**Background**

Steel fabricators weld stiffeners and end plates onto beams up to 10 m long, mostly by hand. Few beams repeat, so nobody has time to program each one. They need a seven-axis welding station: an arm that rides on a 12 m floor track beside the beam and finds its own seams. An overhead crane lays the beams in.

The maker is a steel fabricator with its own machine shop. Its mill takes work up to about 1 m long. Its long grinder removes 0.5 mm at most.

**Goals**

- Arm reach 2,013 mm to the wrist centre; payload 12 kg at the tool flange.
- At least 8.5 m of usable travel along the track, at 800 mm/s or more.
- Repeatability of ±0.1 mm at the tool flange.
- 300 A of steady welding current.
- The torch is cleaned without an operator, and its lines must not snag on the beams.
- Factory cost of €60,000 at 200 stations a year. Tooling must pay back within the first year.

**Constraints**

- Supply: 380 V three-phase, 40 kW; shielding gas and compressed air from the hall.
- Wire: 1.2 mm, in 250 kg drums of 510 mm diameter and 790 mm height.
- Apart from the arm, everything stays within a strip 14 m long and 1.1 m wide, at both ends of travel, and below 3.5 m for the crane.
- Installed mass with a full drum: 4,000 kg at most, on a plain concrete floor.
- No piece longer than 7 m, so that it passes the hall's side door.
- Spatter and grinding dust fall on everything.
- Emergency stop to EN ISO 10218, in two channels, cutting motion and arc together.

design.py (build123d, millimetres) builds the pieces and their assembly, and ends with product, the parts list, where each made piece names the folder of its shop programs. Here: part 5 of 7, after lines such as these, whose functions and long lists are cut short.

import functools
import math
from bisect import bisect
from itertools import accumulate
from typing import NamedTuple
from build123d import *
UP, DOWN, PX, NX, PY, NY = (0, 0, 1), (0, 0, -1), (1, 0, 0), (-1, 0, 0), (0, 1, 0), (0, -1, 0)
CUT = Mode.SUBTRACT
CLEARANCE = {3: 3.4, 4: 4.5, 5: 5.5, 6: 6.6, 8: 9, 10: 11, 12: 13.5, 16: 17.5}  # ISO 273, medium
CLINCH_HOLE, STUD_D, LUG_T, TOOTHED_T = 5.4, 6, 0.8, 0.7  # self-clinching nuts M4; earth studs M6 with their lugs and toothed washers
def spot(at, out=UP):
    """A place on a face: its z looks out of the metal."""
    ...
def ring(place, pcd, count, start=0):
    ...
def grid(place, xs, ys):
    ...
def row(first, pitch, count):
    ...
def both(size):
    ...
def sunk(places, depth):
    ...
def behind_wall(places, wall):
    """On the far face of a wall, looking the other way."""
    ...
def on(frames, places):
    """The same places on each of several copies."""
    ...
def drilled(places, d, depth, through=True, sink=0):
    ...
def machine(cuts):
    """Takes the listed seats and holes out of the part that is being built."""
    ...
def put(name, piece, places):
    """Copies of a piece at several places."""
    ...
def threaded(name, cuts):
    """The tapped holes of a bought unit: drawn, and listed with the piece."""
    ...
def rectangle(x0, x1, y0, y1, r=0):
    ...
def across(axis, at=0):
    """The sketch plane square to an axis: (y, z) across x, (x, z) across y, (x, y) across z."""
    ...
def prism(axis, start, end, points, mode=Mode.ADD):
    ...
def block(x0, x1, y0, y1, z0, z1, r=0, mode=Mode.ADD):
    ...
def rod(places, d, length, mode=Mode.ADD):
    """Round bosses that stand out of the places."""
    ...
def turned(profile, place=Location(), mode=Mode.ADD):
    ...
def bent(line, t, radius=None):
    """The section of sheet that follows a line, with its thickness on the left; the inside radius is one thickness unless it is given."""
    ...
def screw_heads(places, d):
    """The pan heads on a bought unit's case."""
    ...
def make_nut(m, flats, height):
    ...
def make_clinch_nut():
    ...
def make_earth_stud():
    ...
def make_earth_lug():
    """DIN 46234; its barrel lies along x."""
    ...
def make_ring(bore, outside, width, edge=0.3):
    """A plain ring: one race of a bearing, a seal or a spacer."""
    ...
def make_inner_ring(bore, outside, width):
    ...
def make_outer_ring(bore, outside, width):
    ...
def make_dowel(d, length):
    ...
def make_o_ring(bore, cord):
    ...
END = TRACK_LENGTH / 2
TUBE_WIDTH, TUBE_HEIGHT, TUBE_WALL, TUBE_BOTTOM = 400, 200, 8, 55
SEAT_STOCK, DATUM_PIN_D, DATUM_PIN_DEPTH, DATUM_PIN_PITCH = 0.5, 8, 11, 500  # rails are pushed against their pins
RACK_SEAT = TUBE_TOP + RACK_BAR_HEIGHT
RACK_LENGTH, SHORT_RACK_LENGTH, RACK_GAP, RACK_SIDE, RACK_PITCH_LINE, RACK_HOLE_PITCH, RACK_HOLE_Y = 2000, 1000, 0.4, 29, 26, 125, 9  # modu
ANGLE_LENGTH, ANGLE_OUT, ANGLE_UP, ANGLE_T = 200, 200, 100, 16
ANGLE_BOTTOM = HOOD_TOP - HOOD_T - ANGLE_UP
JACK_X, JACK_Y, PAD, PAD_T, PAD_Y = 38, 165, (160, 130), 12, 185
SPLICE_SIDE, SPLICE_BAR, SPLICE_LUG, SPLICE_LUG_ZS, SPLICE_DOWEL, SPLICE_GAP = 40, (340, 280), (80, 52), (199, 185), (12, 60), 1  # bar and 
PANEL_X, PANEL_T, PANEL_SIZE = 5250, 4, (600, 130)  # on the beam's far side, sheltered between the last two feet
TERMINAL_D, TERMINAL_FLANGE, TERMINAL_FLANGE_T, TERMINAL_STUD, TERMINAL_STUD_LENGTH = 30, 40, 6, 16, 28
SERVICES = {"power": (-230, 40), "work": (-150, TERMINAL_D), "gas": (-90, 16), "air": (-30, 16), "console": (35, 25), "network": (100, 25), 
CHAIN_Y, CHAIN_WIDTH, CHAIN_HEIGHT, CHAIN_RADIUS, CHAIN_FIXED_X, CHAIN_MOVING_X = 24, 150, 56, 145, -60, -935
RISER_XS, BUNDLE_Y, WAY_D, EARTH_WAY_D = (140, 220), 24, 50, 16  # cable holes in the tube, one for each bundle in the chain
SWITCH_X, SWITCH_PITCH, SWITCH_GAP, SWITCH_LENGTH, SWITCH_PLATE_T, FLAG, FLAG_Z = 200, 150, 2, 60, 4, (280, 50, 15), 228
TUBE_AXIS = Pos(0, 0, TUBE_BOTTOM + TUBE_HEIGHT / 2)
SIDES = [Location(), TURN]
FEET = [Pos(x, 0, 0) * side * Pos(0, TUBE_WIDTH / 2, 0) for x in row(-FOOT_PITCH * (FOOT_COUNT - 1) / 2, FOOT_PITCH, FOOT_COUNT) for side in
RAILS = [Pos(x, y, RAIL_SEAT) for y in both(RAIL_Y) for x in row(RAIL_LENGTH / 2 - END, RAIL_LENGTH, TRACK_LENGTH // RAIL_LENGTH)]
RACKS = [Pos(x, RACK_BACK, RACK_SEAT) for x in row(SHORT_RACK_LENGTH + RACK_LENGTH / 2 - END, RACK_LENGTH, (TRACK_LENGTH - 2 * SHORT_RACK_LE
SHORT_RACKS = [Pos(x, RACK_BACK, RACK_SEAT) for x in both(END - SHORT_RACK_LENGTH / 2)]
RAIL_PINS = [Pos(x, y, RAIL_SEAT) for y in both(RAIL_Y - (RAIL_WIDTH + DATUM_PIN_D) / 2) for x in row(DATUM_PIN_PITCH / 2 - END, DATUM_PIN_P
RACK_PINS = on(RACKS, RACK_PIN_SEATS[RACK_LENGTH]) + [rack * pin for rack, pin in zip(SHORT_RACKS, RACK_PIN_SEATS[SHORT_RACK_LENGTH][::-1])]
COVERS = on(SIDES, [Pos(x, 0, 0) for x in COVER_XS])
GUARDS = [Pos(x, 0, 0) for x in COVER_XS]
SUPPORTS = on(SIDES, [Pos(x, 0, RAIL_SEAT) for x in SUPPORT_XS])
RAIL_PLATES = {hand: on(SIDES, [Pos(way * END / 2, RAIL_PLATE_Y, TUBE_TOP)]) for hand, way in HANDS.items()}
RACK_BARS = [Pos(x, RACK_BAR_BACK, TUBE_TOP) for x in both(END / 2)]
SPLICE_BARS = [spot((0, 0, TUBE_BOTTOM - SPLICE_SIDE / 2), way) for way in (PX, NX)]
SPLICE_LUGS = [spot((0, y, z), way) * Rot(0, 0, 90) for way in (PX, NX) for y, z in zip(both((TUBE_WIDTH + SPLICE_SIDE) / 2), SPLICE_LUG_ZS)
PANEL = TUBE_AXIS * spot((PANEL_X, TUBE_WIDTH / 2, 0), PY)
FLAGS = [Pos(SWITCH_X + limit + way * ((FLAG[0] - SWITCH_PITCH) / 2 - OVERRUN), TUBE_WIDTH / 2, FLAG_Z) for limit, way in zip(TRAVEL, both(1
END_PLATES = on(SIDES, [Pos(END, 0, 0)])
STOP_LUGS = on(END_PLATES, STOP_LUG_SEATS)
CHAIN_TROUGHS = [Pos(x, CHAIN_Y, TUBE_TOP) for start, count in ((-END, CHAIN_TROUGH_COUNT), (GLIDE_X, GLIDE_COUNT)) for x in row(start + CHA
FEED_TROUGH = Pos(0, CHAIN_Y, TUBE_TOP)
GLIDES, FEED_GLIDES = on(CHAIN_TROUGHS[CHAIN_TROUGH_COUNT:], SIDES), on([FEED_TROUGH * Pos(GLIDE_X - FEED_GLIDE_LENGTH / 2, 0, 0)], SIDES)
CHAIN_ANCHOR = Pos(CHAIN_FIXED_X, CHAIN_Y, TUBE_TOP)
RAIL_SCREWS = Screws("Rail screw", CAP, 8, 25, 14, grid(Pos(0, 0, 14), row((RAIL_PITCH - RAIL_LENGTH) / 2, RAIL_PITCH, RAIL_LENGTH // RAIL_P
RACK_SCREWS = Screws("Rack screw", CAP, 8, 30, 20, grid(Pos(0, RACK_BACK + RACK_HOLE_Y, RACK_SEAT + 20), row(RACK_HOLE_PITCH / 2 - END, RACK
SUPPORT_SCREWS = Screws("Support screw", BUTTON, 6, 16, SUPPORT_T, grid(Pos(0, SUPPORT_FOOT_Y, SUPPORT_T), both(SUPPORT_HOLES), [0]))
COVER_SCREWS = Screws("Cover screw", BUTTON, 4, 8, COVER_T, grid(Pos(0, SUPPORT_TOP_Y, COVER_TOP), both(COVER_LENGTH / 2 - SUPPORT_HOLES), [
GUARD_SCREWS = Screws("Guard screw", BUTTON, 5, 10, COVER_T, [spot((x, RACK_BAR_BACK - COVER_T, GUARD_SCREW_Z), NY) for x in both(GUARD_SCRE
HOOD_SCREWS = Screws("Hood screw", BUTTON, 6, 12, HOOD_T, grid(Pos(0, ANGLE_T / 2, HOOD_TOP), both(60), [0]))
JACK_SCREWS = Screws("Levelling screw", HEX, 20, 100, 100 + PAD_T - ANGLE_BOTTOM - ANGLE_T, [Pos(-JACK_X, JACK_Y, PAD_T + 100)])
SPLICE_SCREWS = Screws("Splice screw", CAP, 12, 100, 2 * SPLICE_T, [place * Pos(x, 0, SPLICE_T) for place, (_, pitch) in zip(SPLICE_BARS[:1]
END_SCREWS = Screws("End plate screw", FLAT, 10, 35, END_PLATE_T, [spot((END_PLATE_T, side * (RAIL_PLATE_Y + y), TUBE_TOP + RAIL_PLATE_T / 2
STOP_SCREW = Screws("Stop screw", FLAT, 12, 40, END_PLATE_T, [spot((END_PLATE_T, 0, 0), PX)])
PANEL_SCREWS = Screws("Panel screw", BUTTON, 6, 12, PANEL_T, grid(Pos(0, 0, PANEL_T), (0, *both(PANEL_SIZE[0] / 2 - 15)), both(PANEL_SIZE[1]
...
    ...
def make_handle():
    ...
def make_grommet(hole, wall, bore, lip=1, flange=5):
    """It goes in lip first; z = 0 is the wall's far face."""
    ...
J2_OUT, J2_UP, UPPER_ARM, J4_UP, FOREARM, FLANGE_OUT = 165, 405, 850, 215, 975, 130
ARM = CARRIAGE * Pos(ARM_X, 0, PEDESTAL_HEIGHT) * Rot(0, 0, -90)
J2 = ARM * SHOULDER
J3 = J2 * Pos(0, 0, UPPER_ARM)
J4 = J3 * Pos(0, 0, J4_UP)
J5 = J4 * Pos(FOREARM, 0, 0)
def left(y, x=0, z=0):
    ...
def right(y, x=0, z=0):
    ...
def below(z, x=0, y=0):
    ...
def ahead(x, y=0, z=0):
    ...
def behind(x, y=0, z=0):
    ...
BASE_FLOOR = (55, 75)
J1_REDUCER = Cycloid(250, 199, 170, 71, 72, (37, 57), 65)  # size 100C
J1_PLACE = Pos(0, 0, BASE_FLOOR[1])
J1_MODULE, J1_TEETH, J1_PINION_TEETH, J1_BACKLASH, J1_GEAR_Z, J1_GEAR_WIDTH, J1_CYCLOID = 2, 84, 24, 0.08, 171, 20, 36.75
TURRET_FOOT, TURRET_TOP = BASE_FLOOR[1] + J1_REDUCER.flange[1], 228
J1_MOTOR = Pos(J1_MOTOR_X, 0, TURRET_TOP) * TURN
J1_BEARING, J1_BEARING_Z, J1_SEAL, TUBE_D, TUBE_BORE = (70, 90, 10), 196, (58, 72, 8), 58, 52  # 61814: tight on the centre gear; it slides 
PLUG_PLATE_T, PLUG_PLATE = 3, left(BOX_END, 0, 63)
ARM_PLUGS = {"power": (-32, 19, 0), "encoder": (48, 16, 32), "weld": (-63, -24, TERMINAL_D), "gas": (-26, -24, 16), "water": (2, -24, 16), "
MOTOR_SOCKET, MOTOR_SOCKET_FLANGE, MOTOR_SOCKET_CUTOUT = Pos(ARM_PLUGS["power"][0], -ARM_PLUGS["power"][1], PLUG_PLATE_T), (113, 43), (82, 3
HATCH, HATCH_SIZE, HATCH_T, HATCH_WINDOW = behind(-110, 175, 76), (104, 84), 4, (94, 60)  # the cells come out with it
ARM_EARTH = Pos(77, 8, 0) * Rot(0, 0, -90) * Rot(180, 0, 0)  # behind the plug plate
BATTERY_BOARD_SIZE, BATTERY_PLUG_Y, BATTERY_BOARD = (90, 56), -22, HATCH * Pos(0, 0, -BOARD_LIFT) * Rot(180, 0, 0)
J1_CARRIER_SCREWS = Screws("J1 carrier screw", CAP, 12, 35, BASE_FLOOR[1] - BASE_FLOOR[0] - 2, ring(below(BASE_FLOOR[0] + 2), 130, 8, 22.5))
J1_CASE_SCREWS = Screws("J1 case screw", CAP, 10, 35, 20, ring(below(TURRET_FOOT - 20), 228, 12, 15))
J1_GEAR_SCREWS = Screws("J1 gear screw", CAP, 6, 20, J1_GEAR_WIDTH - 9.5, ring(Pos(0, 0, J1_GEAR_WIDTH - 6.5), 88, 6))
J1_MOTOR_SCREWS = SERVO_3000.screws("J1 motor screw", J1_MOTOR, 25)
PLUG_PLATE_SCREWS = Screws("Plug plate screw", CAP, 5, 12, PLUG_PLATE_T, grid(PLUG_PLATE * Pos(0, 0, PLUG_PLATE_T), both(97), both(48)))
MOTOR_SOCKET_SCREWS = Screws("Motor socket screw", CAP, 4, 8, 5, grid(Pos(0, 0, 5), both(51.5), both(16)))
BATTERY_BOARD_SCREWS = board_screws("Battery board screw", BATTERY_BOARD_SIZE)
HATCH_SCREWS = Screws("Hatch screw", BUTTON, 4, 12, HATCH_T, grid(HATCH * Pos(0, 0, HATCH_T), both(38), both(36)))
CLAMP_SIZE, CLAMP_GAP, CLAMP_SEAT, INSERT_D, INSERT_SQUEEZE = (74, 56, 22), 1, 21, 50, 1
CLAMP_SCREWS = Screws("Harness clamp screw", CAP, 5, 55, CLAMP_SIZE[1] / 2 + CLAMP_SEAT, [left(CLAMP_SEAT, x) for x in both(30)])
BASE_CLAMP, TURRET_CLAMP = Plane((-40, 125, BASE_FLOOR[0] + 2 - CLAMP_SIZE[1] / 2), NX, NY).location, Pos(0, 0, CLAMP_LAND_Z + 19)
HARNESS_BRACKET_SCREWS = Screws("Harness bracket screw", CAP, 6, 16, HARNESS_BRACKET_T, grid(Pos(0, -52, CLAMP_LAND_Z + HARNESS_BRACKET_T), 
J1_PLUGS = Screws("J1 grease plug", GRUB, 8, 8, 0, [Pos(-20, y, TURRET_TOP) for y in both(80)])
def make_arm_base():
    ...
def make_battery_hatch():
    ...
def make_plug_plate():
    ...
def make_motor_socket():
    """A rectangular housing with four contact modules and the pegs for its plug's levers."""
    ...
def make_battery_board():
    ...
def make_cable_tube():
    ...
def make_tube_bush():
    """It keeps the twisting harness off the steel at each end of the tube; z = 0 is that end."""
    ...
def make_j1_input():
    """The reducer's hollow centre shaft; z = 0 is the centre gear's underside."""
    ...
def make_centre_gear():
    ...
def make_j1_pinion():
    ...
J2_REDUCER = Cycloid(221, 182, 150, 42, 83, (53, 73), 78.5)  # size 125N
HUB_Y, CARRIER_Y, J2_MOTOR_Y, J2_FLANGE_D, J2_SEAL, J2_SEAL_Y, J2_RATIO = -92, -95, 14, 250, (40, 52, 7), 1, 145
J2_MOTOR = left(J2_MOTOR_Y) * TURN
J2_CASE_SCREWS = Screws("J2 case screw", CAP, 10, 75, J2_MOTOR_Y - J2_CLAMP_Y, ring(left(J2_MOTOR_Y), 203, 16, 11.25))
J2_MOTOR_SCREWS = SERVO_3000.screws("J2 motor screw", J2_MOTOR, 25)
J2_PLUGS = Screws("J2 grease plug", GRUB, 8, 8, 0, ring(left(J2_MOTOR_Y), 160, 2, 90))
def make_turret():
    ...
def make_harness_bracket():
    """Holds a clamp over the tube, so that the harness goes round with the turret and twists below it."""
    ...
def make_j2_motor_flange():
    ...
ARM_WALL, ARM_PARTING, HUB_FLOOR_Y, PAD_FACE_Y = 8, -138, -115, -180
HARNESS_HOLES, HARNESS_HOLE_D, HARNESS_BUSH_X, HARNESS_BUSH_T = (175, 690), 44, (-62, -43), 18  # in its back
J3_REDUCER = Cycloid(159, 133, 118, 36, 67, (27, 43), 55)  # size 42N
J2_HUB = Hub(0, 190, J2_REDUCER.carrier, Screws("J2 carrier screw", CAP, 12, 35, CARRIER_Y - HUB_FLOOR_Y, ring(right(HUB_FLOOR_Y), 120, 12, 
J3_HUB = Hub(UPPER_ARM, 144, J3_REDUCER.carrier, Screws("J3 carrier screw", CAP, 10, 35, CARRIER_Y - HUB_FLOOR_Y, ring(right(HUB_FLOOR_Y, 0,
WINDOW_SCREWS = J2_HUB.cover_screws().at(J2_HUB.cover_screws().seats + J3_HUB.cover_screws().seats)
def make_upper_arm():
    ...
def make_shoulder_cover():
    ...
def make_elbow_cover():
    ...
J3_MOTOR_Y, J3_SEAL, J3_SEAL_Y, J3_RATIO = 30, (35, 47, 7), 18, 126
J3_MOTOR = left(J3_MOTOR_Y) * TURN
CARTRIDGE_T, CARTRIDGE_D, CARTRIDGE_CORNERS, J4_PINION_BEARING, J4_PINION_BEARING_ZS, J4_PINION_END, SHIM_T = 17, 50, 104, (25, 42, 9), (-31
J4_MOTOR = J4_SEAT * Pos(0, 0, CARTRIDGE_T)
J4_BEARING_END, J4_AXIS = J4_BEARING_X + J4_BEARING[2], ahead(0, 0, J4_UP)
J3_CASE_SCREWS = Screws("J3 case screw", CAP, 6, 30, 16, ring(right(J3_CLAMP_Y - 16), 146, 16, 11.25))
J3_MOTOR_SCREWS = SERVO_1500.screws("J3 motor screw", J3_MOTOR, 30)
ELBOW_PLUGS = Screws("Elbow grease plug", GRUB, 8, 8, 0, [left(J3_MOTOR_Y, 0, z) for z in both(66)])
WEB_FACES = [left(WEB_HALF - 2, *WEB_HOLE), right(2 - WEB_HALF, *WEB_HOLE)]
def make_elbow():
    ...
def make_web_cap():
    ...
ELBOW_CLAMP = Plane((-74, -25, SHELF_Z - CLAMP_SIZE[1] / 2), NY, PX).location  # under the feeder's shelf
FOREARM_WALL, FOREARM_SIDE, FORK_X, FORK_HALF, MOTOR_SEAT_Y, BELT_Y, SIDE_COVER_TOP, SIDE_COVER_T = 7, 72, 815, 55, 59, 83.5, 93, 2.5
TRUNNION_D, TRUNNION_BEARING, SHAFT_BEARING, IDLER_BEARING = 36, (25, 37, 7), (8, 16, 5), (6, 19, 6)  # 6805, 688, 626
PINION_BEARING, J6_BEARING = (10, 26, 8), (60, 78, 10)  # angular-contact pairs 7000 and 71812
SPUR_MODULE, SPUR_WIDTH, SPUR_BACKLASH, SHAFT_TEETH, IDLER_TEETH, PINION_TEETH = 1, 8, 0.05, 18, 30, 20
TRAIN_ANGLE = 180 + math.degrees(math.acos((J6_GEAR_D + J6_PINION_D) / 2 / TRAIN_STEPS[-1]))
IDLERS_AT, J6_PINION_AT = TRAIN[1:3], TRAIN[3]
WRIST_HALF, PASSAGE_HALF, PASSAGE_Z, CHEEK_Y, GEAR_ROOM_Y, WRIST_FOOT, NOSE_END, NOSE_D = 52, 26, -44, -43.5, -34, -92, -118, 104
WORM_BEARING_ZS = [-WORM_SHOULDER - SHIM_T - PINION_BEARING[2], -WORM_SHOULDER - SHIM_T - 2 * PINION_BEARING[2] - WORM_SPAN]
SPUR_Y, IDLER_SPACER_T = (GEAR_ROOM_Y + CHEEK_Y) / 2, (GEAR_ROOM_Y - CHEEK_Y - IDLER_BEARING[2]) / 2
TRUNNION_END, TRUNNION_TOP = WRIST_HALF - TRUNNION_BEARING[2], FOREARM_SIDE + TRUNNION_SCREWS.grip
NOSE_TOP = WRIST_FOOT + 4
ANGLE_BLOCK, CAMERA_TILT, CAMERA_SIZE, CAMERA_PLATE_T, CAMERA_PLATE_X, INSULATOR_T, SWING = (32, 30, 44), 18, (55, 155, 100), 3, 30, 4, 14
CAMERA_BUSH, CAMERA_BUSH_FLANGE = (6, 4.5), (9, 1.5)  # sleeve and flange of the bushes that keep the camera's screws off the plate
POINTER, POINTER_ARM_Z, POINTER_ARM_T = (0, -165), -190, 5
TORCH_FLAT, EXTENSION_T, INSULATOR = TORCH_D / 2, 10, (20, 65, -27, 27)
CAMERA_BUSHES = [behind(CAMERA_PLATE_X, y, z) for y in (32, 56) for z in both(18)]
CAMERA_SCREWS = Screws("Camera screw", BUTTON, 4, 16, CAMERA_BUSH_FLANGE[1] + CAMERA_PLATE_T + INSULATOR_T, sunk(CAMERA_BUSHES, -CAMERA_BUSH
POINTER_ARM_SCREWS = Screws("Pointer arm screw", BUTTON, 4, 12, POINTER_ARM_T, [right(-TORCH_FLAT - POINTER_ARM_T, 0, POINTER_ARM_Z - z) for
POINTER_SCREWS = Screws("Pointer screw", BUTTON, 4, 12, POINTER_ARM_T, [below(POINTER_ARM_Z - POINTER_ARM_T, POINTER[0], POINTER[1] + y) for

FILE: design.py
def make_camera_plate():
    """Its origin is on the pivot; the curved slot sets the tilt."""
    side, t = ANGLE_BLOCK[1] / 2, CAMERA_PLATE_T
    with BuildPart() as part:
        prism("z", -27, 27, bent([(-8, side), (CAMERA_PLATE_X + t, side), (CAMERA_PLATE_X + t, 65)], t))
        with BuildSketch(across("y", side)) as holes:
            Circle(CLEARANCE[4] / 2)
            SlotArc(Edge.make_circle(SWING, start_angle=265, end_angle=310), CLEARANCE[4])
        extrude(holes.sketch, t, dir=PY, mode=CUT)
        prism("y", side, side + t, [(-8, 27), (-8, 8), (8, 27)], CUT)
        prism("y", side, side + t, [(-8, -27), (-8, -16), (0, -27)], CUT)
        machine(drilled(CAMERA_BUSHES, CAMERA_BUSH[0] + 0.2, t))
    return part.part


def make_camera_bush():
    """Its sleeve reaches through the plate into the insulator; z = 0 is the plate's face."""
    (d, length), (flange, t), bore = CAMERA_BUSH, CAMERA_BUSH_FLANGE, CAMERA_SCREWS.m + 0.2
    with BuildPart() as part:
        turned([(bore, -length), (d, -length, 0.3), (d, 0), (flange, 0), (flange, t), (bore, t)])
    return part.part


def insulator_cuts():
    return drilled(sunk(CAMERA_BUSHES, CAMERA_PLATE_T), CAMERA_BUSH[0] + 0.2, INSULATOR_T)


def make_camera_insulator():
    x = CAMERA_PLATE_X + CAMERA_PLATE_T
    with BuildPart() as part:
        prism("x", x, x + INSULATOR_T, rectangle(*INSULATOR, 4))
        machine(insulator_cuts())
    return part.part


CAMERA_BACK = CAMERA_PLATE_X + CAMERA_PLATE_T + INSULATOR_T


def herringbone(width, height, pitch=9, groove=4):
    """Grooves that run toward the four corners, round a plain field and short of the corner screws."""
    with BuildSketch() as sketch:
        for start in row(-3 * pitch, pitch, 8):
            Polygon((0, start), (width, start + width), (width, start + width + groove), (0, start + groove), align=None)
        Rectangle(width / 2, height / 2, align=Align.MIN, mode=Mode.INTERSECT)
        with Locations((width / 2, height / 2)):
            Rectangle(13, 13, mode=CUT)
        mirror(about=Plane.YZ)
        mirror(about=Plane.XZ)
        Rectangle(12, 34, mode=CUT)
    return Sketch([face if face.normal_at().Z > 0 else -face for face in sketch.faces()])


def make_camera():
    """Case with screwed end covers ribbed in herringbone, its windows below and two sockets on top."""
    (deep, wide, high), x = CAMERA_SIZE, CAMERA_BACK
    with BuildPart() as part:
        prism("x", x, x + deep, rectangle(*both(wide / 2), *both(high / 2), 10))
        for cover in (left(wide / 2, x + deep / 2), right(-wide / 2, x + deep / 2)):
            extrude(cover * herringbone(deep - 6, high - 24), -1.5, mode=CUT)
            screw_heads(grid(cover, both(deep / 2 - 5), both(high / 2 - 14)), 5.5)
        rod([Pos(x + deep / 2, y, -high / 2) for y in (-45, 0, 45)], 26, 3, CUT)
        for y in (-50, 12):
            turned([(0, 0), (20, 0), (20, 8), (14, 8), (14, 30), (8, 42), (0, 42)], Pos(x + deep / 2, y, high / 2))
        threaded("Camera", CAMERA_SCREWS.thread())
    return part.part


def make_pointer_arm():
    with BuildPart() as part:
        prism("x", -13, 13, bent([(-TORCH_FLAT, POINTER_ARM_Z - 44), (-TORCH_FLAT, POINTER_ARM_Z), (POINTER[1] - 22, POINTER_ARM_Z)], POINTER_ARM_T))
        machine(POINTER_ARM_SCREWS.clear() + POINTER_SCREWS.clear())
    return part.part


def make_pointer():
    x, y = POINTER
    with BuildPart() as part:
        block(x - 16, x + 16, y - 22, y + 22, POINTER_ARM_Z, POINTER_ARM_Z + 40, 6)
        rod(ahead(x + 16, y, POINTER_ARM_Z + 22), 20, 22)
        turned([(0, 40), (26, 40), (26, 58), (20, 62), (20, 112, 3), (0, 112)], Pos(x, y, POINTER_ARM_Z))
        threaded("Laser pointer", POINTER_SCREWS.thread())
    return part.part


# ---- the arm's harness

class Station(NamedTuple):
    """A corner on a cable's way, and the body that carries it (two bodies, if a joint flexes its bend)."""
    body: object
    at: Vector
    radius: float


def via(on_body, frame, *points, radius=0):
    return [Station(on_body, (frame * Pos(p)).position, radius) for p in points]


def legs(way):
    return [b.at - a.at for a, b in zip(way, way[1:])]


def carried(spine, aside):
    """What becomes of a step across a bundle's first leg on each of its legs, as the bundle doesn't twist."""
    ways = [leg.normalized() for leg in legs(spine)]
    mitres = [(before + after).normalized() for before, after in zip(ways, ways[1:])]
    return list(accumulate(mitres, lambda step, mitre: step - mitre * 2 * step.dot(mitre), initial=aside))


def beside(spine, place):
    """The line of a bundle that starts at place; its bends have the same centres as the spine's."""
    ways, steps = [leg.normalized() for leg in legs(spine)], carried(spine, place.position - spine[0].at)
    line = []
    for corner, step, before, after in zip(spine, steps[:1] + steps, ways[:1] + ways, ways + ways[-1:]):
        inward = after - before * after.dot(before)
        radius = corner.radius and corner.radius - step.dot(inward.normalized())
        line.append(Station(corner.body, corner.at + step - before * (step.dot(inward) / (1 + before.dot(after))), radius))
    return line


def lanes(thick, thin, inner, outer):
    """The thick lines lie round the welding cable, the middle one on the x axis, and the thin ones outside their gaps; the collision sensor's lead lies under the camera's."""
    count = len(thick)
    first = -360 / count * (count // 2)
    places = dict(zip(thick + thin, ring(Location(), inner, count, first) + ring(Location(), outer, count, first + 180 / count)))
    return {"weld": Location(), **places, "sensor": places["camera"] * Pos((SENSOR_LANE_PCD - outer) / 2, 0, 0)}


LINES = {"weld": 19, "gas": 6, "water": 7, "return": 7, "feeder": 5, "camera": 5, "pointer": 5, "sensor": 3, **MOTOR_CABLES, **ENCODER_CABLES}
SENSOR_LANE_PCD = 24
THICK_LINES = ["J1 power", "J5 power", "J4 power", "return", "J3 power", "water", "gas", "J6 power", "J2 power"]
THIN_LINES = ["J1 encoder", "J5 encoder", "J4 encoder", "J3 encoder", "feeder", "pointer", "camera", "J6 encoder", "J2 encoder"]
BASE_LANES, ARM_LANES = lanes(THICK_LINES, THIN_LINES, 30, 41), lanes(THICK_LINES[1:-1], THIN_LINES[1:-1], 29, 34)  # J1's and J2's lines leave on the turret
HARNESS_RADIUS, HARNESS_BORE, HARNESS_START = 62, 40, ARM * TURRET_CLAMP * Rot(0, 0, -90)
harness = functools.partial(via, radius=HARNESS_RADIUS)
# From the turret's clamp the harness hangs through the tube, turns in the pedestal and comes back to the base's clamp: J1 twists it over 660, at 270 degrees a metre.
TWIST_WAY = (via("turret", HARNESS_START, (0, 0, 0)) + harness("carriage", ARM, (0, 0, -110), (-127, 5, -110), (-125, 15, -10), (BASE_CLAMP * Pos(0, 0, 57)).position)
             + via("carriage", ARM * BASE_CLAMP, (0, 0, -35)))
# Upward it makes a free loop behind the shoulder and another behind the elbow, 900 and 790 long, enough to wrap each hub at its joint's limits, and ends in the elbow's clamp.
LOOP_WAY = (via("turret", HARNESS_START, (0, 0, 0)) + harness("turret", ARM, (0, 0, 338), (-45, -200, 290), (-230, -200, 290), (-170, ARM_PARTING, J2_UP + HARNESS_HOLES[0]))
            + via("upper arm", J2, (-80, ARM_PARTING, HARNESS_HOLES[0])) + harness("upper arm", J2, *((22, ARM_PARTING, z) for z in HARNESS_HOLES), (-170, ARM_PARTING, HARNESS_HOLES[1]))
            + harness(("upper arm", "elbow"), J3, (-310, -110, -230)) + harness("elbow", J3, (-370, -60, -90)) + harness("elbow", J4 * ELBOW_CLAMP, (0, 0, -176)) + via("elbow", J4 * ELBOW_CLAMP, (0, 0, 14)))


def gripping(spine, leg, place):
    """The place, turned about its axis as the bundle lies on that leg."""
    return Plane(place.position, carried(spine, HARNESS_START.x_axis.direction)[leg], place.z_axis.direction).location


CLAMPS = {"turret": ARM * TURRET_CLAMP, "carriage": ARM * BASE_CLAMP, "elbow": J4 * ELBOW_CLAMP}

INSERTS = [gripping(spine, leg, place) for (spine, leg), place in zip(((LOOP_WAY, 0), (TWIST_WAY, -1), (LOOP_WAY, -1)), CLAMPS.values())]
HARNESS_GROMMETS = [gripping(LOOP_WAY, leg, J2 * behind(x, ARM_PARTING, z)) for leg, x, z in zip((5, 7), HARNESS_BUSH_X, HARNESS_HOLES)]


def line_holes(places, z, depth):
    for name, place in places.items():
        rod(Pos(0, 0, z) * place, LINES[name], depth, CUT)


def make_harness_clamp():
    """One of its two like halves."""
    width, height, length = CLAMP_SIZE
    with BuildPart() as part:
        block(*both(width / 2), CLAMP_GAP / 2, height / 2, *both(length / 2), 0.5)
        rod(Pos(0, 0, -length / 2), INSERT_D - INSERT_SQUEEZE, length, CUT)
        machine(CLAMP_SCREWS.clear(CLAMP_SEAT, counterbore=height / 2 - CLAMP_SEAT))
    return part.part


def make_clamp_insert(places):
    """Drawn at its free size."""
    # the slits by which the lines are laid in are left out
    half = CLAMP_SIZE[2] / 2
    with BuildPart() as part:
        rod(Pos(0, 0, -half), INSERT_D, 2 * half)
        line_holes(places, -half, 2 * half)
    return part.part


def make_harness_grommet():
    """Its lip snaps behind the collar, and its web holds each line, so that none slides on the casting."""
    with BuildPart() as part:
        add(make_grommet(HARNESS_HOLE_D + 1, HARNESS_BUSH_T, HARNESS_BORE))
        rod(Pos(0, 0, HARNESS_BUSH_T / 2), HARNESS_BORE + 1, HARNESS_BUSH_T / 2)
        line_holes(ARM_LANES, 0, HARNESS_BUSH_T)
        x, y, _ = ARM_LANES["sensor"].position
        line_holes({"sensor": Pos(x, -y, 0)}, 0, HARNESS_BUSH_T)  # a twin of the sensor's hole lets the grommet face either way
    return part.part


# ---------------------------------------------------------------- the station as it stands

def service(*names):
    return [PANEL * Pos(SERVICES[n][0], 0, PANEL_T) for n in names]


def arm_plugs(size):
    return [ARM * PLUG_PLATE * Pos(x, -y, PLUG_PLATE_T) for x, y, d in ARM_PLUGS.values() if d == size]


def module(name):
    return put(name, make_module(name), [BOX * on_plate(y, z) for y, z in MODULES[name][3]])


def o_ring(size):
    return make_o_ring(size.pilot - 2 * O_RING_GROOVE[0], O_RING_CORD)


def hub_o_ring(unit, size):
    return unit * Pos(0, 0, O_RING_GROOVE[0] - O_RING_CORD / 2) * make_o_ring(size.hub_ring(), O_RING_CORD)


def belt(frame, first, other, y, teeth, width):
    place, distance = belt_place(first, other, y)
    return frame * place * make_belt(*teeth, distance, width)


BOX, STACK, HEAD = CARRIAGE * CABINET, CARRIAGE * WELDER, CARRIAGE * MAST_HEAD
J1_UNIT, J2_UNIT, J3_UNIT = ARM * J1_PLACE, J2 * left(CARRIER_Y), J3 * left(CARRIER_Y)
J1_ROTOR, J1_GEAR = ARM * J1_MOTOR * Rot(0, 0, 180 / J1_PINION_TEETH), ARM * Pos(0, 0, J1_GEAR_Z)
ROLL, TILT, TRUNNION_AXIS = J3 * J4_AXIS, J5 * left(0), J5 * right(0)
J6_PINION = J5 * right(GEAR_ROOM_Y, *J6_PINION_AT)
MOTOR_PULLEY = Pos(0, 0, MOTOR_SEAT_Y - BELT_Y) * Rot(180, 0, 0)
SHAFT_BEARINGS = [TRUNNION_AXIS * Pos(0, 0, z) for z in (TRUNNION_END, TRUNNION_TOP - SHAFT_BEARING[2])]
PINION_BEARINGS = [J6_PINION * Pos(0, 0, z) for z in WORM_BEARING_ZS]
J4_PINION_BEARINGS = [J3 * J4_MOTOR * Pos(0, 0, z) for z in J4_PINION_BEARING_ZS]
IDLERS = [J5 * right(SPUR_Y, *at) * Rot(0, 0, TRAIN_ANGLE + turn) for at, turn in zip(IDLERS_AT, (180 / IDLER_TEETH, 0))]
IDLER_BEARINGS = sunk(IDLERS, IDLER_BEARING[2] / 2)
J6_BEARINGS = [J5 * Pos(0, 0, z) for z in (NOSE_TOP - J6_BEARING[2], NOSE_END)]
SWITCHES = on([SWITCH_PLATE], SWITCH_SEATS)
CLINCH_NUTS = behind_wall(on([BOX], CLINCH_SEATS), CABINET_T)
COLUMN_BUSHES = sunk(on([CARRIAGE * PEDESTAL * Pos(0, 0, PEDESTAL_FOOT_T)], COLUMN_WAYS), COLUMN[2])
# each earthed sheet: the place of its stud, and its thickness
EARTHS = {"Connector panel": (PANEL * PANEL_EARTH, PANEL_T), "Plug plate": (ARM * PLUG_PLATE * ARM_EARTH, PLUG_PLATE_T), "Cabinet floor": (BOX * FLOOR_EARTH, CABINET_T),
          "Mounting plate": (BOX * PLATE_EARTH, RACK_PLATE_T), "Cabinet roof": (BOX * ROOF_EARTH, CABINET_T), "Cabinet door": (BOX * DOOR_EARTH, CABINET_T),
          "Cable trough": (CARRIAGE * TROUGH * TROUGH_EARTH, COWL_T)}
EARTH_LUGS = [place for place, _ in EARTHS.values()] + [BEAM_EARTH, CARRIAGE * CARRIAGE_EARTH]  # each spot is masked bare, and the toothed washer lies under the lug

if __name__ == "__main__":
    assembly = Compound(children=[
        *put("Floor pad", make_floor_pad(), FEET),  # Floor pad
        Pos(-END / 2, 0, 0) * TUBE_AXIS * make_left_tube(),  # Left tube-1
        Pos(END / 2, 0, 0) * TUBE_AXIS * make_right_tube(),  # Right tube-1
        *put("Splice bar", make_splice_bar(), SPLICE_BARS),  # Splice bar
        *put("Splice lug", make_splice_lug(), SPLICE_LUGS),  # Splice lug
        *put("Splice dowel", make_dowel(*SPLICE_DOWEL), sunk(SPLICE_LUGS[:2], SPLICE_DOWEL[1] / 2)),  # Splice dowel
        *SPLICE_SCREWS.placed(),  # Splice screw
        *put("Splice nut", make_nut(12, 18, 10.8), behind_wall(SPLICE_SCREWS.seats, SPLICE_SCREWS.grip)),  # Splice nut
        *put("Foot angle", make_foot_angle(), FEET),  # Foot angle
        *put("Right rail plate", make_right_rail_plate(), RAIL_PLATES["right"]),  # Right rail plate
        *put("Left rail plate", make_left_rail_plate(), RAIL_PLATES["left"]),  # Left rail plate
        *put("Rack bar", make_rack_bar(), RACK_BARS),  # Rack bar
        *put("Stop lug", make_stop_lug(), STOP_LUGS),  # Stop lug
        *JACK_SCREWS.placed(*FEET),  # Levelling screw
        *put("Lock nut", make_nut(20, 30, 18), on(FEET, [Pos(-JACK_X, JACK_Y, ANGLE_BOTTOM + ANGLE_T)])),  # Lock nut
        *put("Anchor", make_anchor(), on(FEET, [Pos(JACK_X, JACK_Y, 0)])),  # Anchor
        *put("Foot hood", make_foot_hood(), FEET),  # Foot hood
        *HOOD_SCREWS.placed(*FEET),  # Hood screw
        *put("Rail", make_rail(), RAILS),  # Rail
        *RAIL_SCREWS.placed(*RAILS),  # Rail screw
        *put("Rack", make_rack(RACK_LENGTH, RACKS[0]), RACKS),  # Rack
        *put("Short rack", make_rack(SHORT_RACK_LENGTH, SHORT_RACKS[0]), SHORT_RACKS),  # Short rack
        *RACK_SCREWS.placed(),  # Rack screw
        *put("Rail pin", make_dowel(DATUM_PIN_D, 16), sunk(RAIL_PINS, DATUM_PIN_DEPTH)),  # Rail pin
        *put("Rack pin", make_dowel(DATUM_PIN_D, 40), sunk(RACK_PINS, DATUM_PIN_DEPTH)),  # Rack pin
        *put("Limit flag", make_limit_flag(), FLAGS),  # Limit flag
        *FLAG_SCREWS.placed(*FLAGS),  # Flag screw
        *put("Rack guard", make_rack_guard(), GUARDS),  # Rack guard
        *GUARD_SCREWS.placed(*GUARDS),  # Guard screw
        *put("Cover support", make_cover_support(), SUPPORTS),  # Cover support
        *SUPPORT_SCREWS.at([p for p in on(SUPPORTS, SUPPORT_SCREWS.seats) if abs(p.position.X) < END]).placed(),  # Support screw
        *put("Rail cover", make_rail_cover(), COVERS),  # Rail cover
        *COVER_SCREWS.placed(*COVERS),  # Cover screw
        PANEL * make_connector_panel(),  # Connector panel-1
        *PANEL_SCREWS.placed(PANEL),  # Panel screw
        *put("Power socket", make_socket("Power socket", 40, 40), service("power")),  # Power socket
        *put("Power socket nut", make_ring_nut("Power socket nut", 40, 1.5, 48, 6), behind_wall(service("power"), PANEL_T)),  # Power socket nut
        *put("Data socket", make_socket("Data socket", 25, 24), service("console", "network")),  # Data socket
        *put("Data socket nut", make_back_nut("Data socket nut", 25, PANEL_T), service("console", "network")),  # Data socket nut
        *put("Safety socket", make_socket("Safety socket", 20, 24), service("safety")),  # Safety socket
        *put("Safety socket nut", make_back_nut("Safety socket nut", 20, PANEL_T), service("safety")),  # Safety socket nut
        *put("Track stop button", make_panel_switch("Track stop button", 60, 38), service("stop")),  # Track stop button
        *put("Track stop nut", make_back_nut("Track stop nut", 22, PANEL_T), service("stop")),  # Track stop nut
        *put("Service coupling", make_socket("Service coupling", 16, 28, 7), service("gas", "air")),  # Service coupling
        *put("Service coupling nut", make_back_nut("Service coupling nut", 16, PANEL_T), service("gas", "air")),  # Service coupling nut
        *put("Work terminal", make_terminal("Work terminal"), service("work")),  # Work terminal
        *put("Work terminal shell", make_terminal_shell(PANEL_T), service("work")),  # Work terminal shell
        *put("Work terminal bush", make_terminal_bush(), behind_wall(service("work"), PANEL_T)),  # Work terminal bush
        *put("Work terminal nut", make_back_nut("Work terminal nut", TERMINAL_STUD, PANEL_T + TERMINAL_FLANGE_T), service("work")),  # Work terminal nut
        *put("Tube grommet", make_grommet(WAY_D, TUBE_WALL, WAY_D - 5), sunk(TUBE_WAYS, TUBE_WALL)),  # Tube grommet
        sunk([EARTH_WAY], TUBE_WALL)[0] * make_grommet(EARTH_WAY_D, TUBE_WALL, 8),  # Earth grommet-1
        *put("Earth stud", make_earth_stud(), [place * Pos(0, 0, -wall) for place, wall in EARTHS.values()]),  # Earth stud
        *put("Earth lug", make_earth_lug(), sunk(EARTH_LUGS, -TOOTHED_T)),  # Earth lug
        *put("Earth washer", make_ring(6.4, 11, TOOTHED_T, 0.1), EARTH_LUGS),  # Earth washer
        *put("Earth nut", make_nut(STUD_D, 10, 5.2), sunk(EARTH_LUGS[:len(EARTHS)], -LUG_T - TOOTHED_T)),  # Earth nut
        *EARTH_SCREW.placed(CARRIAGE),  # Earth screw
        *BEAM_EARTH_SCREW.placed(),  # Beam earth screw
        END_PLATES[0] * make_right_end_plate(),  # Right end plate-1
        END_PLATES[1] * make_left_end_plate(),  # Left end plate-1
        *END_SCREWS.placed(*END_PLATES),  # End plate screw
        *STOP_SCREW.placed(*STOP_LUGS),  # Stop screw
        *put("Buffer post", make_buffer_post(), BUFFER_POSTS),  # Buffer post
        *BUFFER_POST_SCREW.placed(*BUFFER_POSTS),  # Buffer post screw
        *put("Buffer", make_buffer(), BUFFERS),  # Buffer
        *put("Chain trough", make_chain_trough(), CHAIN_TROUGHS),  # Chain trough
        *put("Chain glide", make_chain_glide(), GLIDES),  # Chain glide
        *CHAIN_TROUGH_SCREWS.placed(*CHAIN_TROUGHS),  # Chain trough screw
        FEED_TROUGH * make_feed_trough(),  # Feed trough-1
        *put("Feed glide", make_feed_glide(), FEED_GLIDES),  # Feed glide
        *FEED_TROUGH_SCREWS.placed(FEED_TROUGH),  # Feed trough screw
        CHAIN_ANCHOR * make_chain_anchor(),  # Chain anchor-1
        make_cable_chain(),  # Cable chain-1
        *CHAIN_SCREWS.placed(CHAIN_ANCHOR),  # Chain foot screw

        *put("Runner block", make_runner_block(), RUNNERS),  # Runner block
        *put("L block", make_l_block(), BLOCKS),  # L block
        *RUNNER_SCREWS.placed(*BLOCKS),  # Runner screw
        *put("Striker", make_striker(), STRIKERS),  # Striker

        *STRIKER_SCREWS.placed(*STRIKERS),  # Striker screw
        CARRIAGE * make_carriage_plate(),  # Carriage plate-1
        CARRIAGE * make_deck_plate(),  # Deck plate-1
        *put("Deck rib", make_deck_rib(), on([CARRIAGE], DECK_RIBS)),  # Deck rib
        *BLOCK_SCREWS.placed(*BLOCKS),  # Block screw
        CARRIAGE * make_nose_skirt(),  # Nose skirt-1
        *NOSE_SCREWS.placed(CARRIAGE),  # Nose skirt screw
        CARRIAGE * make_tail_skirt(),  # Tail skirt-1
        *TAIL_SCREWS.placed(CARRIAGE),  # Tail skirt screw
        *put("Flank skirt", make_flank_skirt(), on([CARRIAGE], FLANKS)),  # Flank skirt
        *FLANK_SCREWS.placed(*on([CARRIAGE], FLANKS)),  # Flank skirt screw
        CARRIAGE * make_near_deck_skirt(),  # Near deck skirt-1
        CARRIAGE * make_far_deck_skirt(),  # Far deck skirt-1
        *DECK_SCREWS.placed(CARRIAGE),  # Deck skirt screw
        CARRIAGE * DRIVE * make_drive_mount(),  # Drive mount-1
        *MOUNT_SCREWS.placed(CARRIAGE),  # Mount screw
        *put("Mount washer", make_ring(13, 24, 2.5), on([CARRIAGE], sunk(MOUNT_SCREWS.seats, 2.5))),  # Mount washer
        CARRIAGE * DRIVE * make_track_gearbox(),  # Track gearbox-1
        CARRIAGE * DRIVE * make_gearbox_output(),  # Gearbox output-1
        CARRIAGE * DRIVE * make_gearbox_input(),  # Gearbox input-1
        *GEARBOX_SCREWS.placed(CARRIAGE * DRIVE),  # Gearbox screw
        Pos(DRIVE_X, DRIVE_Y, RACK_SEAT) * make_track_pinion(),  # Track pinion-1
        Pos(DRIVE_X, DRIVE_Y, RACK_SEAT - 4) * make_ring(13.5, 44, 4),  # Pinion washer-1
        *PINION_SCREW.placed(CARRIAGE * DRIVE),  # Pinion screw
        CARRIAGE * DRIVE * BRUSH * make_grease_brush(),  # Grease brush-1
        CARRIAGE * TRACK_MOTOR * make_servo(SERVO_1800),  # Track motor-1
        CARRIAGE * TRACK_MOTOR * make_rotor(SERVO_1800),  # Track rotor-1
        *SERVO_1800.set_screw("Track set screw").placed(CARRIAGE * TRACK_MOTOR),  # Track set screw
        *TRACK_MOTOR_SCREWS.placed(CARRIAGE * DRIVE),  # Track motor screw
        SWITCH_PLATE * make_switch_plate(),  # Switch plate-1
        *SWITCH_PLATE_SCREWS.placed(SWITCH_PLATE),  # Switch plate screw
        *put("Travel switch", make_travel_switch(), SWITCHES),  # Travel switch
        *put("Travel switch nut", make_nut(12, 18, 6), SWITCHES + behind_wall(SWITCHES, SWITCH_PLATE_T)),  # Travel switch nut
        CARRIAGE * PEDESTAL * make_pedestal_foot(),  # Pedestal foot-1
        CARRIAGE * PEDESTAL * Pos(0, 0, PEDESTAL_FOOT_T) * make_pedestal_column(),  # Pedestal column-1
        *put("Pedestal gusset", make_pedestal_gusset(), on([CARRIAGE * PEDESTAL], GUSSETS)),  # Pedestal gusset
        CARRIAGE * PEDESTAL * Pos(0, 0, PEDESTAL_HEIGHT) * make_pedestal_top(),  # Pedestal top-1
        *PEDESTAL_SCREWS.placed(CARRIAGE * PEDESTAL),  # Pedestal screw
        *put("Pedestal dowel", make_dowel(10, 24), sunk(on([CARRIAGE * PEDESTAL], PEDESTAL_DOWELS), 12)),  # Pedestal dowel
        CARRIAGE * BOOM_PLACE * make_chain_boom(),  # Chain boom-1
        CARRIAGE * CHAIN_BOX_PLACE * make_chain_box(),  # Chain box-1
        *CHAIN_HEAD_SCREWS.placed(),  # Chain head screw
        *put("Chain head nut", make_nut(6, 10, 5.2), behind_wall(CHAIN_HEAD_SCREWS.seats, CHAIN_HEAD_SCREWS.grip + CHAIN_BOX[2])),  # Chain head nut
        *put("Column bush", make_grommet(COLUMN_WAY_D, COLUMN[2], COLUMN_WAY_D - 3, 0.5, 0.9), COLUMN_BUSHES),  # Column bush
        CARRIAGE * Pos(POST_X, CHAIN_Y, BOOM_Z + BOOM[1] / 2) * make_cleaner_post(),  # Cleaner post-1
        CARRIAGE * CLEANER * make_cleaner_shelf(),  # Cleaner shelf-1
        CARRIAGE * CLEANER * make_torch_cleaner(),  # Torch cleaner-1
        *CLEANER_SCREWS.placed(CARRIAGE * CLEANER),  # Cleaner screw
        CARRIAGE * make_cable_duct(),  # Cable duct-1
        *DUCT_SCREWS.placed(CARRIAGE),  # Duct screw
        *put("Trough spacer", make_trough_spacer(), sunk(on([CARRIAGE * TROUGH], TROUGH_SCREWS.seats), TROUGH_HEIGHT)),  # Trough spacer
        CARRIAGE * TROUGH * make_cable_trough(),  # Cable trough-1
        CARRIAGE * TROUGH * TROUGH_WAY * make_grommet(GREASE_WAY_D, COWL_T, GREASE_WAY_D - 6),  # Trough grommet-1
        *TROUGH_SCREWS.placed(CARRIAGE * TROUGH),  # Trough screw
        CARRIAGE * TROUGH * PUMP * make_oil_pump(),  # Oil pump-1
        *PUMP_SCREWS.placed(CARRIAGE * TROUGH * PUMP),  # Pump screw
        CARRIAGE * TROUGH * POWER_BOX * make_power_box(),  # Power box-1
        *POWER_BOX_SCREWS.placed(CARRIAGE * TROUGH * POWER_BOX),  # Power box screw
        STACK * make_cooler_plinth(),  # Cooler plinth-1
        STACK * make_cooler(),  # Cooler-1
        STACK * make_welder(),  # Welder-1
        STACK * make_welder_lid(),  # Welder lid-1
        STACK * make_welder_bezel(),  # Welder bezel-1
        STACK * make_cooler_bumper(),  # Cooler bumper-1
        *WELDER_SCREWS.placed(STACK),  # Plinth screw
        CARRIAGE * MAST_BASE * make_mast_foot(),  # Mast foot-1
        CARRIAGE * MAST_BASE * Pos(0, 0, MAST_PLATE_T) * make_mast(),  # Mast-1
        CARRIAGE * MAST_BASE * Pos(0, 0, MAST_PLATE_T) * sunk([MAST_PORT], MAST[2])[0] * make_grommet(MAST_PORT_D, MAST[2], 6),  # Mast grommet-1
        *MAST_SCREWS.placed(CARRIAGE * MAST_BASE),  # Mast screw
        HEAD * make_mast_cap(),  # Mast cap-1
        HEAD * make_mast_stub(),  # Mast stub-1
        HEAD * make_jib(),  # Jib-1
        HEAD * spot((0, STUB[1] / 2 + JIB_LENGTH, JIB_Z), PY) * make_jib_plug(),  # Jib plug-1
        HEAD * make_lamp_plate(),  # Lamp plate-1
        HEAD * make_lamp_stem(),  # Lamp stem-1
        HEAD * make_lamp_lens(),  # Lamp lens-1
        *LAMP_SCREWS.placed(HEAD),  # Lamp screw
        *put("Eye bolt", make_eye_bolt(), on([HEAD], JIB_EYES)),  # Eye bolt
        *put("Eye bolt nut", make_nut(6, 10, 5.2), behind_wall(on([HEAD], JIB_EYES), JIB[2])),  # Eye bolt nut
        HEAD * Pos((JIB_EYES[0].position + JIB_EYES[1].position) / 2) * make_balancer(),  # Balancer-1
        CARRIAGE * FENCE * make_drum_fence(),  # Drum fence-1
        CARRIAGE * FENCE * make_drum_mat(),  # Drum mat-1
        CARRIAGE * DRUM * make_wire_drum(),  # Wire drum-1
        CARRIAGE * DRUM * make_wire_coil(),  # Wire coil-1
        CARRIAGE * DRUM * make_drum_hood(),  # Drum hood-1
        CARRIAGE * DRUM * make_hood_ring(),  # Hood ring-1
        CARRIAGE * DRUM * Pos(0, 0, BOOSTER_Z) * make_wire_booster(),  # Wire booster-1
        CARRIAGE * DRUM * Pos(0, 0, BOOSTER_Z) * make_conduit_socket(),  # Conduit socket-1
        CARRIAGE * DRUM * Pos(0, 0, BOOSTER_Z) * make_back_nut("Booster nut", 16, 4),  # Booster nut-1

        *put("Cabinet post", make_cabinet_post(), sunk(on([BOX], CABINET_SCREWS.seats), CABINET_SCREWS.grip)),  # Cabinet post
        BOX * make_cabinet_shell(),  # Cabinet shell-1
        BOX * make_cabinet_far_wall(),  # Cabinet far wall-1
        BOX * Rot(180, 0, 0) * make_cabinet_floor(),  # Cabinet floor-1
        *CABINET_SCREWS.placed(BOX),  # Cabinet screw
        BOX * CABLE_PORT * make_entry_plate(),  # Cabinet grommet-1
        BOX * WELDER_WAY * make_grommet(28, CABINET_T, 18),  # Welder grommet-1
        *put("Supply grommet", make_grommet(SUPPLY_WAY_D, CABINET_T, SUPPLY_D), [CARRIAGE * DUCT_WAY, BOX * SUPPLY_WAY]),  # Supply grommet
        *put("Door rail", make_door_rail(), [BOX * Pos(0, 0, z) for z in (0, CAB_H - DOOR_RAIL)]),  # Door rail
        BOX * VENT * make_filter_frame(VENT_FILTER, "Vent filter frame"),  # Vent filter frame-1
        BOX * VENT * make_filter_mat(VENT_FILTER),  # Vent filter mat-1
        *VENT_SCREWS.placed(BOX),  # Vent screw
        BOX * ROOF * make_cabinet_roof(),  # Cabinet roof-1
        *ROOF_SCREWS.placed(BOX),  # Roof screw
        BOX * make_cabinet_door(),  # Cabinet door-1
        BOX * make_door_gasket(),  # Door gasket-1
        *DOOR_SCREWS.placed(BOX),  # Door screw
        *put("Clinch nut", make_clinch_nut(), CLINCH_NUTS),  # Clinch nut
        BOX * make_mounting_plate(),  # Mounting plate-1
        *PLATE_SCREWS.placed(BOX),  # Mounting plate screw
        *module("Large drive"),  # Large drive
        *module("Medium drive"),  # Medium drive
        *module("Small drive"),  # Small drive
        *module("Motion controller"),  # Motion controller
        *module("Power supply"),  # Power supply
        *module("Mains filter"),  # Mains filter
        *module("Drive breaker"),  # Drive breaker
        *module("Safety contactor"),  # Safety contactor
        *module("Welder breaker"),  # Welder breaker
        *module("Welder contactor"),  # Welder contactor
        *module("Fuse block"),  # Fuse block
        *MODULE_SCREWS.placed(BOX),  # Module screw
        *put("Brake board spacer", make_board_spacer("Brake board spacer"), spacer_seats(BOX * BRAKE_BOARD, BRAKE_BOARD_SCREWS)),  # Brake board spacer
        BOX * BRAKE_BOARD * make_brake_board(),  # Brake board-1
        *BRAKE_BOARD_SCREWS.placed(BOX * BRAKE_BOARD),  # Brake board screw
        BOX * on_plate(*MODULES["Main switch"][3][0]) * make_main_switch(),  # Main switch-1
        BOX * MAIN_SWITCH * make_main_switch_shaft(),  # Main switch shaft-1
        BOX * MAIN_SWITCH * make_main_switch_coupling(),  # Main switch coupling-1
        BOX * MAIN_SWITCH * make_main_switch_knob(),  # Main switch knob-1
        *MAIN_SWITCH_SCREWS.placed(BOX),  # Main switch screw
        BOX * STOP_BUTTON * make_panel_switch("Stop button", 40, 38),  # Stop button-1
        *put("Switch nut", make_back_nut("Switch nut", 22, CABINET_T), [BOX * STOP_BUTTON]),  # Switch nut
        BOX * FAN * make_filter_frame(FAN_FILTER),  # Fan filter frame-1
        BOX * FAN * make_filter_mat(FAN_FILTER),  # Fan filter mat-1
        BOX * FAN * make_fan(),  # Cabinet fan-1
        BOX * FAN * make_fan_guard(),  # Fan guard-1
        *FAN_SCREWS.placed(BOX),  # Fan screw
        *put("Fan nut", make_nut(4, 7, 3.2), behind_wall(on([BOX], FAN_SCREWS.seats), FAN_SCREWS.grip)),  # Fan nut
        BOX * HANDLE * make_handle(),  # Cabinet handle-1
        *HANDLE_SCREWS.placed(BOX),  # Handle screw

        ARM * make_arm_base(),  # Arm base-1
        *BASE_SCREWS.placed(ARM),  # Base screw
        *put("Base dowel", make_dowel(10, 24), sunk(on([ARM], BASE_DOWELS), 12)),  # Base dowel
        ARM * PLUG_PLATE * make_plug_plate(),  # Plug plate-1
        *PLUG_PLATE_SCREWS.placed(ARM),  # Plug plate screw
        ARM * PLUG_PLATE * MOTOR_SOCKET * make_motor_socket(),  # Motor socket-1
        *MOTOR_SOCKET_SCREWS.placed(ARM * PLUG_PLATE * MOTOR_SOCKET),  # Motor socket screw
        *put("Weld terminal", make_terminal("Weld terminal"), arm_plugs(TERMINAL_D)),  # Weld terminal
        *put("Weld terminal shell", make_terminal_shell(PLUG_PLATE_T), arm_plugs(TERMINAL_D)),  # Weld terminal shell
        *put("Weld terminal bush", make_terminal_bush(), behind_wall(arm_plugs(TERMINAL_D), PLUG_PLATE_T)),  # Weld terminal bush
        *put("Weld terminal nut", make_back_nut("Weld terminal nut", TERMINAL_STUD, PLUG_PLATE_T + TERMINAL_FLANGE_T), arm_plugs(TERMINAL_D)),  # Weld terminal nut
        *put("Arm socket", make_socket("Arm socket", 32, 26), arm_plugs(32)),  # Arm socket
        *put("Arm socket nut", make_back_nut("Arm socket nut", 32, PLUG_PLATE_T), arm_plugs(32)),  # Arm socket nut
        *put("Arm coupling", make_socket("Arm coupling", 16, 22, 6), arm_plugs(16)[:-1]),  # Arm coupling
        arm_plugs(16)[-1] * make_socket("Signal socket", 16, 22),  # Signal socket-1
        *put("Arm coupling nut", make_back_nut("Arm coupling nut", 16, PLUG_PLATE_T), arm_plugs(16)),  # Arm coupling nut
        ARM * HATCH * make_battery_hatch(),  # Battery hatch-1
        *HATCH_SCREWS.placed(ARM),  # Hatch screw
        *put("Battery board spacer", make_board_spacer("Battery board spacer"), spacer_seats(ARM * BATTERY_BOARD, BATTERY_BOARD_SCREWS)),  # Battery board spacer
        ARM * BATTERY_BOARD * make_battery_board(),  # Battery board-1
        *BATTERY_BOARD_SCREWS.placed(ARM * BATTERY_BOARD),  # Battery board screw
        ARM * Pos(0, 0, BASE_FLOOR[0] + 2) * make_cable_tube(),  # Cable tube-1
        *put("Tube bush", make_tube_bush(), on([ARM], [below(BASE_FLOOR[0] - 2), Pos(0, 0, TURRET_TOP)])),  # Tube bush
        J1_UNIT * make_cycloid_carrier("J1 reducer carrier", J1_REDUCER, J1_CARRIER_SCREWS.inside(J1_PLACE)),  # J1 reducer carrier-1
        *J1_CARRIER_SCREWS.placed(ARM),  # J1 carrier screw
        J1_UNIT * make_cycloid_case(J1_REDUCER, J1_CASE_SCREWS),  # J1 reducer case-1
        J1_UNIT * Pos(0, 0, J1_REDUCER.o_ring) * o_ring(J1_REDUCER),  # J1 O-ring-1
        hub_o_ring(J1_UNIT, J1_REDUCER),  # J1 hub O-ring-1
        *J1_CASE_SCREWS.placed(ARM),  # J1 case screw

        J1_GEAR * make_j1_input(),  # J1 input shaft-1
        J1_GEAR * make_centre_gear(),  # Centre gear-1
        *J1_GEAR_SCREWS.placed(J1_GEAR),  # J1 gear screw
        ARM * Pos(0, 0, J1_BEARING_Z) * make_inner_ring(*J1_BEARING),  # J1 bearing inner ring-1
        ARM * Pos(0, 0, J1_BEARING_Z) * make_outer_ring(*J1_BEARING),  # J1 bearing outer ring-1
        ARM * below(J1_BEARING_Z + J1_BEARING[2] + J1_SEAL[2] + 2) * make_lip_seal(*J1_SEAL),  # J1 seal-1
        ARM * make_turret(),  # Turret-1
        *J1_PLUGS.placed(ARM),  # J1 grease plug
        ARM * make_harness_bracket(),  # Harness bracket-1
        *HARNESS_BRACKET_SCREWS.placed(ARM),  # Harness bracket screw
        *put("Harness clamp", make_harness_clamp(), on(CLAMPS.values(), SIDES[::-1])),  # Harness clamp
        *put("Clamp insert", make_clamp_insert(BASE_LANES), INSERTS[:2]),  # Clamp insert
        INSERTS[2] * make_clamp_insert(ARM_LANES),  # Elbow clamp insert-1
        *CLAMP_SCREWS.placed(*CLAMPS.values()),  # Harness clamp screw
        ARM * J1_MOTOR * make_servo(SERVO_3000),  # J1 motor-1
        J1_ROTOR * make_rotor(SERVO_3000),  # J1 rotor-1
        J1_ROTOR * Pos(0, 0, -SERVO_3000.shaft_length) * make_j1_pinion(),  # J1 pinion-1
        *SERVO_3000.set_screw("J1 set screw").placed(J1_ROTOR),  # J1 set screw
        *J1_MOTOR_SCREWS.placed(ARM),  # J1 motor screw

        J2_UNIT * make_cycloid_case(J2_REDUCER, J2_CASE_SCREWS.inside(left(0))),  # J2 reducer case-1
        J2_UNIT * make_cycloid_carrier("J2 reducer carrier", J2_REDUCER, J2_HUB.screws.inside(left(CARRIER_Y))),  # J2 reducer carrier-1
        J2_UNIT * Pos(0, 0, J2_REDUCER.o_ring) * o_ring(J2_REDUCER),  # J2 O-ring-1
        hub_o_ring(J2_UNIT, J2_REDUCER),  # J2 hub O-ring-1
        J2 * left(0) * make_j2_motor_flange(),  # J2 motor flange-1
        J2 * right(J2_SEAL_Y + J2_SEAL[2]) * make_lip_seal(*J2_SEAL),  # J2 seal-1
        *J2_CASE_SCREWS.placed(J2),  # J2 case screw
        *J2_PLUGS.placed(J2),  # J2 grease plug
        J2 * J2_MOTOR * make_servo(SERVO_3000),  # J2 motor-1
        J2 * J2_MOTOR * make_rotor(SERVO_3000),  # J2 rotor-1
        J2 * J2_MOTOR * make_input_gear("J2 input gear", SERVO_3000, J2_SEAL[0], J2_REDUCER.bore - 3, J2_MOTOR_Y - CARRIER_Y - 6),  # J2 input gear-1
        *SERVO_3000.set_screw("J2 set screw").placed(J2 * J2_MOTOR),  # J2 set screw
        *J2_MOTOR_SCREWS.placed(J2),  # J2 motor screw
        J2 * make_upper_arm(),  # Upper arm-1
        *put("Harness grommet", make_harness_grommet(), HARNESS_GROMMETS),  # Harness grommet
        *J2_HUB.screws.placed(J2),  # J2 carrier screw
        *J3_HUB.screws.placed(J2),  # J3 carrier screw
        J2 * make_shoulder_cover(),  # Shoulder cover-1
        J2 * make_elbow_cover(),  # Elbow cover-1
        *WINDOW_SCREWS.placed(J2),  # Window screw

        J3_UNIT * make_cycloid_case(J3_REDUCER, J3_CASE_SCREWS.inside(left(0))),  # J3 reducer case-1
        J3_UNIT * make_cycloid_carrier("J3 reducer carrier", J3_REDUCER, J3_HUB.screws.inside(left(CARRIER_Y, 0, UPPER_ARM))),  # J3 reducer carrier-1
        J3_UNIT * Pos(0, 0, J3_REDUCER.o_ring) * o_ring(J3_REDUCER),  # J3 O-ring-1
        hub_o_ring(J3_UNIT, J3_REDUCER),  # J3 hub O-ring-1
        *J3_CASE_SCREWS.placed(J3),  # J3 case screw
        J3 * make_elbow(),  # Elbow-1
        J3 * right(J3_SEAL_Y + J3_SEAL[2]) * make_lip_seal(*J3_SEAL),  # J3 seal-1
        *ELBOW_PLUGS.placed(J3),  # Elbow grease plug
        *put("Web cap", make_web_cap(), on([J3], WEB_FACES)),  # Web cap
        J3 * J3_MOTOR * make_servo(SERVO_1500),  # J3 motor-1
        J3 * J3_MOTOR * make_rotor(SERVO_1500),  # J3 rotor-1
        J3 * J3_MOTOR * make_input_gear("J3 input gear", SERVO_1500, J3_SEAL[0], J3_REDUCER.bore - 2, J3_MOTOR_Y - CARRIER_Y - 6),  # J3 input gear-1
        *SERVO_1500.set_screw("J3 set screw").placed(J3 * J3_MOTOR),  # J3 set screw
        *J3_MOTOR_SCREWS.placed(J3),  # J3 motor screw
